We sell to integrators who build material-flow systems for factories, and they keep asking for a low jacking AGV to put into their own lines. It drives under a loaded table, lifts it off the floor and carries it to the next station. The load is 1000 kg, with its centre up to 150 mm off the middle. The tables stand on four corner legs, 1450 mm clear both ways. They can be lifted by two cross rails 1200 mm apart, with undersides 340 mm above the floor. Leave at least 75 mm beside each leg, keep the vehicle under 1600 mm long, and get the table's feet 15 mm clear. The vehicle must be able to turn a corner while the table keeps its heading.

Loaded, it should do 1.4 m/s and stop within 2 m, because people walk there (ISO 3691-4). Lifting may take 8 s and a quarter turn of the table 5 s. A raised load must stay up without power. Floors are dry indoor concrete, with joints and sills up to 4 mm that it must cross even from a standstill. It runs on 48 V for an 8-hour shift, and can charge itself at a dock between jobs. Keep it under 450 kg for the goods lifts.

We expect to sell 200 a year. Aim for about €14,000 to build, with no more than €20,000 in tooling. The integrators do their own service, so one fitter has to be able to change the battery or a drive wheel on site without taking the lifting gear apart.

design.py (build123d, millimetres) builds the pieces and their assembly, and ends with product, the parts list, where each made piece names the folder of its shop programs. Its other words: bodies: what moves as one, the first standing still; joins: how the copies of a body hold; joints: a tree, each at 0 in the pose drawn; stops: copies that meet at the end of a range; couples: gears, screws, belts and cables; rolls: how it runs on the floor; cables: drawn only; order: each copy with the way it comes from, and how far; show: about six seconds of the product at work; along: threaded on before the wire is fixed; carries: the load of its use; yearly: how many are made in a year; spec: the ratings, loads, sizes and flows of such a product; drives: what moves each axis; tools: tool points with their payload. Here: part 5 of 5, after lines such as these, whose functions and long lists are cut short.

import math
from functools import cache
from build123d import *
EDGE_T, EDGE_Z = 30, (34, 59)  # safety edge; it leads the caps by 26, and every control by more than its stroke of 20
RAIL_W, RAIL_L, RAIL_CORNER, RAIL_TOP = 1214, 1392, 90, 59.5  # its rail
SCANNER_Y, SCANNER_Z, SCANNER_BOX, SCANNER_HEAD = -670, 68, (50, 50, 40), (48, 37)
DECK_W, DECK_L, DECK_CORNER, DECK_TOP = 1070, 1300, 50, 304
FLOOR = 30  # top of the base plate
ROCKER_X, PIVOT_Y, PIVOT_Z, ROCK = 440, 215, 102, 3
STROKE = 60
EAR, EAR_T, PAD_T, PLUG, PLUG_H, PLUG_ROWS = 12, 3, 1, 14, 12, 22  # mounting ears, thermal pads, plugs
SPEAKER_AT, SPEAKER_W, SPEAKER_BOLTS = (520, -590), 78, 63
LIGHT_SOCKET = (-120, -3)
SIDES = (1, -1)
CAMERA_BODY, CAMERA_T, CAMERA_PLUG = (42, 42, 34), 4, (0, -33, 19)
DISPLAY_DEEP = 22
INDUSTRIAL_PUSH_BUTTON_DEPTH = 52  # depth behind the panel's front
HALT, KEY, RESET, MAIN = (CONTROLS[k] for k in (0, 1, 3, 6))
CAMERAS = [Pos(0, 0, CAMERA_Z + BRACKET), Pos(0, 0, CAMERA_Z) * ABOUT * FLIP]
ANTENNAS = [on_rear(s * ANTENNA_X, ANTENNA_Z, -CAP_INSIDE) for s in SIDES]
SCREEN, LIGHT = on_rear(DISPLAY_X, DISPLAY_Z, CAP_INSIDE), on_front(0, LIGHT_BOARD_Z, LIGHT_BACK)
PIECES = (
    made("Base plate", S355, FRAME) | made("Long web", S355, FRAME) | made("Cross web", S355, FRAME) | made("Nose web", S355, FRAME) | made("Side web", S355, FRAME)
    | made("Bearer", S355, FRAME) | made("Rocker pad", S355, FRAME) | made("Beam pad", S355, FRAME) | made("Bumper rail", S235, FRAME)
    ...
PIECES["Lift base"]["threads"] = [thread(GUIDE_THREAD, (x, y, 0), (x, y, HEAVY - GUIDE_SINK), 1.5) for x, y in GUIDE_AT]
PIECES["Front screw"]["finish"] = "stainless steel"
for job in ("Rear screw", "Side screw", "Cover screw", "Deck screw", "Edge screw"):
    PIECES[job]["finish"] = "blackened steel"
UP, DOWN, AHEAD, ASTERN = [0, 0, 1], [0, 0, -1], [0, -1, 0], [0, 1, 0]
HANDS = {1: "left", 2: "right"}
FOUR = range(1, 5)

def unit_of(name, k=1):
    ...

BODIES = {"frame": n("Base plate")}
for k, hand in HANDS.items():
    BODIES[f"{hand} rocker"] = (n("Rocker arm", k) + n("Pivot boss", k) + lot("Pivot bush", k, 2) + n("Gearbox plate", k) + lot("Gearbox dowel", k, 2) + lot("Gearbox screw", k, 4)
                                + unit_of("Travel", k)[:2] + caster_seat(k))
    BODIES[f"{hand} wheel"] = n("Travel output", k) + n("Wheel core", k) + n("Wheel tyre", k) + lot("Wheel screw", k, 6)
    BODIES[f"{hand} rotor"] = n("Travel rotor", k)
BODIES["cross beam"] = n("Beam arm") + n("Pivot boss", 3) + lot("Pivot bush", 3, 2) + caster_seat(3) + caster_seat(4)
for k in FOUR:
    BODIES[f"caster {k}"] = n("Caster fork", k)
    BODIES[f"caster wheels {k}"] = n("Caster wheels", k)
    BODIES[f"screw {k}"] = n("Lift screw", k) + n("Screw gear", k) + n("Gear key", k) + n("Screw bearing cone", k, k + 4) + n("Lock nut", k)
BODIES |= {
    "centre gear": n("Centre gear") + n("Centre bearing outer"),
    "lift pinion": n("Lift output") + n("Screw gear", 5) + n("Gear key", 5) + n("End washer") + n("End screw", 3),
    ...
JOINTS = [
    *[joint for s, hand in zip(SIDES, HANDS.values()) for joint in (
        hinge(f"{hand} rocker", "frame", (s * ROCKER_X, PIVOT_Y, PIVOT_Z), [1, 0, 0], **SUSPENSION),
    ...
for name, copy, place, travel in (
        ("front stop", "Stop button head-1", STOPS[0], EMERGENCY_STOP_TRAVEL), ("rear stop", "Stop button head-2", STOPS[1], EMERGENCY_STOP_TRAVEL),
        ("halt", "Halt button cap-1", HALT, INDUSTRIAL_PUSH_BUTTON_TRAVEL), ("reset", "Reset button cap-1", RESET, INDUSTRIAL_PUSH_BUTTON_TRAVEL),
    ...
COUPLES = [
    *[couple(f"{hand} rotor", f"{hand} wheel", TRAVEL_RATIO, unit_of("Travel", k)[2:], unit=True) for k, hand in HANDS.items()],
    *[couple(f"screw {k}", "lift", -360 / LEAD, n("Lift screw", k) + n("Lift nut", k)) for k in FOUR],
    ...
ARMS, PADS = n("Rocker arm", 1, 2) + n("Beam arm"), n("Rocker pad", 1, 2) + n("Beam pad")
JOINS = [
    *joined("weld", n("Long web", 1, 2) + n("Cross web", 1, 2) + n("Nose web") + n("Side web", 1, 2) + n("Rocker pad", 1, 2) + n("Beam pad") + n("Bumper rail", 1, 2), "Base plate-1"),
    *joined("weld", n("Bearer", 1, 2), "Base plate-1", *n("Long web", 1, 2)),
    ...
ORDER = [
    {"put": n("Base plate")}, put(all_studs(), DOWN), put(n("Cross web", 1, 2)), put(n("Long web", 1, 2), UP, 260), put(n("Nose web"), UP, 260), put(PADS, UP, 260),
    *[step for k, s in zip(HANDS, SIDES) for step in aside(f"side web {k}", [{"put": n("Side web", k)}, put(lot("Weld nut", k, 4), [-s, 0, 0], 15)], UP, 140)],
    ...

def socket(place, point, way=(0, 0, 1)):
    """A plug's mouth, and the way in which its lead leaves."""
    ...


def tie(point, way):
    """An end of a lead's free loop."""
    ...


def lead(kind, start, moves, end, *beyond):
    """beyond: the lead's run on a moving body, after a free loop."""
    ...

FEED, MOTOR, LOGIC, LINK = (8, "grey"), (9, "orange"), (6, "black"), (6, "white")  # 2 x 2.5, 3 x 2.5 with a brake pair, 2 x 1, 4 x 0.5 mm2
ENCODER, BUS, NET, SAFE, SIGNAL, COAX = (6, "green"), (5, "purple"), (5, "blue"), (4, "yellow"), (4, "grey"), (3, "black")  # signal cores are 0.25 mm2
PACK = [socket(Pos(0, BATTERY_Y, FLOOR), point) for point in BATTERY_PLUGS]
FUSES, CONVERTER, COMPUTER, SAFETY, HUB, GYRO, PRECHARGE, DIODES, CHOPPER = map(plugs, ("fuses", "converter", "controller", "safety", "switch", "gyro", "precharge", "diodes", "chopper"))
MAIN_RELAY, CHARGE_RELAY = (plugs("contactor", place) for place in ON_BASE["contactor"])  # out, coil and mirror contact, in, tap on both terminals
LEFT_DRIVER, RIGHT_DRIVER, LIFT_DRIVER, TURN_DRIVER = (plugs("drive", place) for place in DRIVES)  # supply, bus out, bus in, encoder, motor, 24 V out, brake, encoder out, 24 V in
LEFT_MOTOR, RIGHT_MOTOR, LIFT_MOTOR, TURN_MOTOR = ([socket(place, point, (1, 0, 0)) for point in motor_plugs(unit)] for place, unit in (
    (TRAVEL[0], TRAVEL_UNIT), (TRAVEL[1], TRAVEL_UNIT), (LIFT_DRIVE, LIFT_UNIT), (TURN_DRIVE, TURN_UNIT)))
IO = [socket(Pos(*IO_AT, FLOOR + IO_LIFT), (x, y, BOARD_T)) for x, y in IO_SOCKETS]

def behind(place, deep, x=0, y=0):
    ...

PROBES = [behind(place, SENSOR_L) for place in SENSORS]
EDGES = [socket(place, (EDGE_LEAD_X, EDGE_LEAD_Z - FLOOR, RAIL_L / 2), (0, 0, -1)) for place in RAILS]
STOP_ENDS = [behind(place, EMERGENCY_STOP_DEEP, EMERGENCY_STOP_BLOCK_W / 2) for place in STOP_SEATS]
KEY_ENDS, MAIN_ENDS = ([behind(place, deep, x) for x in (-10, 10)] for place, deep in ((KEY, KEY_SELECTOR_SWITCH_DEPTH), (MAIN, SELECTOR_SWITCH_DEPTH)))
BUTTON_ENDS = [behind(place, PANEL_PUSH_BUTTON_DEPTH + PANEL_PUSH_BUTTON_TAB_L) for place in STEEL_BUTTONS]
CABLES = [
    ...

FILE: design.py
    lead(MOTOR, LEFT_DRIVER[4], "z x y", tie((470, -300, 175), ASTERN), tie((353, -300, 116), ASTERN), "y", LEFT_MOTOR[0], "left rocker"),  # left motor and brake
    lead(ENCODER, LEFT_DRIVER[3], "z x y", tie((460, -300, 125), ASTERN), tie((353, -300, 84), ASTERN), "y", LEFT_MOTOR[1], "left rocker"),  # left encoder
    lead(MOTOR, RIGHT_DRIVER[4], "z x y", tie((-460, -300, 130), ASTERN), tie((-353, -300, 84), ASTERN), "y", RIGHT_MOTOR[0], "right rocker"),  # right motor and brake
    lead(ENCODER, RIGHT_DRIVER[3], "z110 y-275 z x y", tie((-460, -300, 160), ASTERN), tie((-353, -300, 116), ASTERN), "y", RIGHT_MOTOR[1], "right rocker"),  # right encoder
    lead(MOTOR, LIFT_DRIVER[4], "z x390 y x", LIFT_MOTOR[0]),  # lift motor and brake
    lead(ENCODER, LIFT_DRIVER[3], "z155 x380 z y x", LIFT_MOTOR[1]),  # lift encoder
    lead(MOTOR, TURN_DRIVER[4], "z y-160 x y", tie((-350, -195, 180), ASTERN), tie((-250, -264, 153), [1, 0, 0]), "x", TURN_MOTOR[0], "carrier"),  # turn motor and brake
    lead(ENCODER, TURN_DRIVER[3], "z130 y-380 z x y", tie((-345, -355, 180), AHEAD), tie((-250, -288, 153), [1, 0, 0]), "x", TURN_MOTOR[1], "carrier"),  # turn encoder
    lead(BUS, COMPUTER[2], "z110 y-380 x-470 z155 y x z", TURN_DRIVER[2]),  # CAN and safe torque off, from drive to drive
    lead(BUS, TURN_DRIVER[1], "z105 y-320 x-600 y-135 x y z", RIGHT_DRIVER[2]),  # CAN and safe torque off
    lead(BUS, RIGHT_DRIVER[1], "z120 y-365 x-400 y-410 x405 y-365 x y z", LEFT_DRIVER[2]),  # CAN and safe torque off
    lead(BUS, LEFT_DRIVER[1], "z105 y-270 x470 y-230 x y z", LIFT_DRIVER[2]),  # CAN and safe torque off
    lead(BUS, LIFT_DRIVER[1], "z140 y-395 x470 y x z", SAFETY[8]),  # CAN and safe torque off
    lead(BUS, PACK[4], "z240 x-305 z185 x-345 z225 y-380 z110 x y z", COMPUTER[8]),  # battery data
    lead(BUS, GYRO[0], "z110 y-610 z70 x z110 y z", COMPUTER[7]),  # inertial sensor
    lead(LOGIC, CONVERTER[3], "z135 y-400 x y z", SAFETY[7]),  # 24 V to the safety controller
    lead(LOGIC, CONVERTER[1], "z145 x535 y x z", LIFT_DRIVER[8]),  # 24 V for logic, from drive to drive
    lead(LOGIC, LIFT_DRIVER[5], "z160 x540 y x z", LEFT_DRIVER[8]),  # 24 V for logic
    lead(LOGIC, LEFT_DRIVER[5], "z180 x445 y-420 x y z", TURN_DRIVER[8]),  # 24 V for logic
    lead(LOGIC, TURN_DRIVER[5], "z130 x-545 y-235 x y z", RIGHT_DRIVER[8]),  # 24 V for logic
    lead(LOGIC, CONVERTER[2], "z115 x530 y-520 x335 z70 y x z", IO[13]),  # 24 V to the I/O board
    lead(LINK, IO[1], "z115 x-540 y x z", COMPUTER[3]),  # 24 V and RS-485 to the main controller
    lead(SIGNAL, IO[7], "z105 y-570 x y z", HUB[1]),  # 24 V to the switch
    lead(NET, HUB[4], "z115 x-590 y x z", COMPUTER[1]),  # Ethernet
    lead(NET, socket(CAMERAS[0], CAMERA_PLUG, AHEAD), "y-66 z153 x-345 y-350 x-385 y x z", HUB[3]),  # upper camera
    lead(NET, socket(CAMERAS[1], CAMERA_PLUG, AHEAD), "y-82 x-335 z95 y-365 x-420 y x z", HUB[2]),  # lower camera
    lead(NET, behind(SCREEN, DISPLAY_DEEP + PLUG_H), "y630 x335 y-415 z125 x-505 y x z", HUB[0]),  # display
    lead(SAFE, socket(Pos(0, SCANNER_Y, SCANNER_Z), (0, SCANNER_BOX[1] / 2, SCANNER_BOX[2] / 2), ASTERN), "y-600 x y-495 z130 y z", SAFETY[0]),  # scanner
    lead(SAFE, STOP_ENDS[0], "y-600 z130 x y z", SAFETY[1]),  # front stop button
    lead(SAFE, STOP_ENDS[1], "y605 z170 y640 x330 z235 y-495 z135 x y z", SAFETY[4]),  # rear stop button
    lead(SAFE, EDGES[0], "y z130 x z", SAFETY[2]),  # front safety edge
    lead(SAFE, EDGES[1], "y610 x305 z195 x335 y-495 z140 y x z", SAFETY[5]),  # rear safety edge
    lead(SAFE, behind(RESET, INDUSTRIAL_PUSH_BUTTON_DEPTH), "y-595 z240 x445 y-495 x z135 y z", SAFETY[3]),  # reset button and its lamp
    lead(SAFE, MAIN_RELAY[1], "z175 y600 z210 x335 y-505 z135 x y z", SAFETY[6]),  # main contactor's coil and mirror contact
    lead(SAFE, PRECHARGE[0], "z235 x390 y x z", SAFETY[9]),  # precharge relay and bus-ready signal
    lead(SAFE, CHOPPER[1], "z235 x-390 y-450 z185 x400 z150 x y z", SAFETY[15]),  # the brake resistor's thermal switch
    lead(SAFE, KEY_ENDS[1], "y-602 z115 x275 y-505 x y z", SAFETY[10]),  # key switch: brake release
    lead(SAFE, SAFETY[11], "z135 y-410 x y z", RIGHT_DRIVER[6]),  # right travel brake
    lead(SAFE, SAFETY[13], "z140 y-410 x y z", LEFT_DRIVER[6]),  # left travel brake
    lead(ENCODER, RIGHT_DRIVER[7], "z185 y-435 x345 y-390 x y z", SAFETY[12]),  # right wheel's speed
    lead(ENCODER, LEFT_DRIVER[7], "z160 y-380 x y z", SAFETY[14]),  # left wheel's speed
    lead(SIGNAL, MAIN_ENDS[1], "y-595 x340 z235 y455 z175 x295 z240 x y z", PACK[5]),  # main switch to the pack's isolating relay
    lead(SIGNAL, MAIN_ENDS[0], "y-602 z125 x y z", CONVERTER[0]),  # main switch to the converter's off input
    lead(SIGNAL, behind(HALT, INDUSTRIAL_PUSH_BUTTON_DEPTH), "y-595 z110 y-630 x z80 y z", IO[8]),  # halt button
    lead(SIGNAL, KEY_ENDS[0], "y-602 z130 y-635 z75 x y z", IO[9]),  # key switch: service
    lead(SIGNAL, BUTTON_ENDS[0], "y-610 z125 y-640 z90 x y z", IO[10]),  # start button
    lead(SIGNAL, BUTTON_ENDS[1], "y-610 z105 y-640 z70 x y z", IO[11]),  # raise button
    lead(SIGNAL, BUTTON_ENDS[2], "y-610 z100 x-355 y-570 x y z", IO[12]),  # lower button
    lead(SIGNAL, PROBES[0], "x-375 z75 x-330 y-365 x-440 z107 y x z", IO[4]),  # lift down sensor
    lead(SIGNAL, PROBES[1], "x-375 z195 y-370 x-425 z160 x y z", IO[5]),  # lift up sensor
    lead(SIGNAL, IO[6], "z150 y-365 x y-145 z y", tie((-335, -160, 182), ASTERN), tie((-250, -235, 150), [1, 0, 0]), "x y z", PROBES[2], "carrier"),  # deck zero sensor
    lead(SIGNAL, CHARGE_RELAY[1], "z230 y595 x-340 y-495 z85 x y z", IO[3]),  # charge contactor coil
    lead(SIGNAL, socket(LIGHT, (*LIGHT_SOCKET, 0), DOWN), "y-606 x-340 y-505 z85 x-410 y x z", IO[2]),  # light board
    lead(SIGNAL, socket(Pos(*SPEAKER_AT, FLOOR), (0, 0, 36)), "z80 y-670 z35 x-330 y z115 x z", COMPUTER[6]),  # speaker
    lead(COAX, socket(ANTENNAS[0], (0, 0, 8)), "y-600 x-330 y z125 x z", COMPUTER[5]),  # left antenna
    lead(COAX, socket(ANTENNAS[1], (0, 0, 8)), "y-550 z115 x y z", COMPUTER[0]),  # right antenna
]

# In use
#   The load's centre lies within 150 of the deck's. The frame stays level on its three pivots to 275 astern; beyond, the buffers catch it, and the tail stays off the floor.
#   The lift has no skirt and the turning pinion runs open, as on other jacking AGVs: the deck moves only under a table, or while a button is held with the key at service.
#   The pack comes out astern once the cover's rear half, the rear cap, the four middle posts and the strap are off.
#   With the vehicle on stands and a side panel off, a wheel slides off its hub and drops out through its well.
PAYLOAD_KG = 1000
product = {
    "name": "Low-profile jacking warehouse AGV, 1000 kg",
    "yearly": 200,
    "pieces": PIECES,
    "bodies": BODIES,
    "joins": JOINS,
    "joints": JOINTS,
    "couples": COUPLES,
    "stops": [
        {"joint": "lift", "at": 0, "between": ["Guide bush-1", "Guide post-1"]}, {"joint": "lift", "at": STROKE, "between": ["Guide bush-1", "Stop washer-1"]},
        *[{"joint": joint, "at": s * ROCK, "between": pair} for joint, *pair in zip(("left rocker", "right rocker", "cross beam"), ARMS, PADS) for s in SIDES],
    ],
    "drives": [  # motor torque x ratio x efficiency; the lift screws give 35%. The peaks of lift and turn are their drives' current limits
        *[{"joint": f"{hand} wheel", "by": unit_of("Travel", k)[1:3], "rated": 45, "peak": 130, "speed": 900, "brake": True} for k, hand in HANDS.items()],
        {"joint": "lift", "by": unit_of("Lift")[1:3], "rated": 22000, "peak": 30000, "speed": 10, "brake": True},
        {"joint": "deck turn", "by": unit_of("Turn")[1:3], "rated": 225, "peak": 450, "speed": 45, "brake": True},
    ],
    "tools": [{"on": "Deck skin-1", "at": [0, 0, DECK_TOP], "payload_kg": PAYLOAD_KG}],
    "carries": [{"on": ["Deck skin-1"], "newtons": 9.81 * PAYLOAD_KG}],
    "rolls": {"along": AHEAD, "wheels": [[f"{hand} wheel", f"Wheel tyre-{k}"] for k, hand in HANDS.items()] + [[f"caster wheels {k}", f"Caster wheels-{k}"] for k in FOUR]},
    "cables": CABLES,
    "order": ORDER,
    "show": [
        {"light": True, "seconds": 0.4}, {"move": {"roll": 500}, "seconds": 1.4}, {"move": {"lift": STROKE}, "seconds": 1.5}, {"move": {"deck turn": 90}, "seconds": 2},
        {"move": {"roll": 1000}, "seconds": 1.4}, {"move": {"deck turn": 0}, "seconds": 2}, {"move": {"lift": 0}, "seconds": 1.5},
    ],
    "spec": {"size": [RAIL_W + 2 * EDGE_T, None, DECK_TOP], "volts": 48, "run_hours": 8,
             "grams": 330000},
}
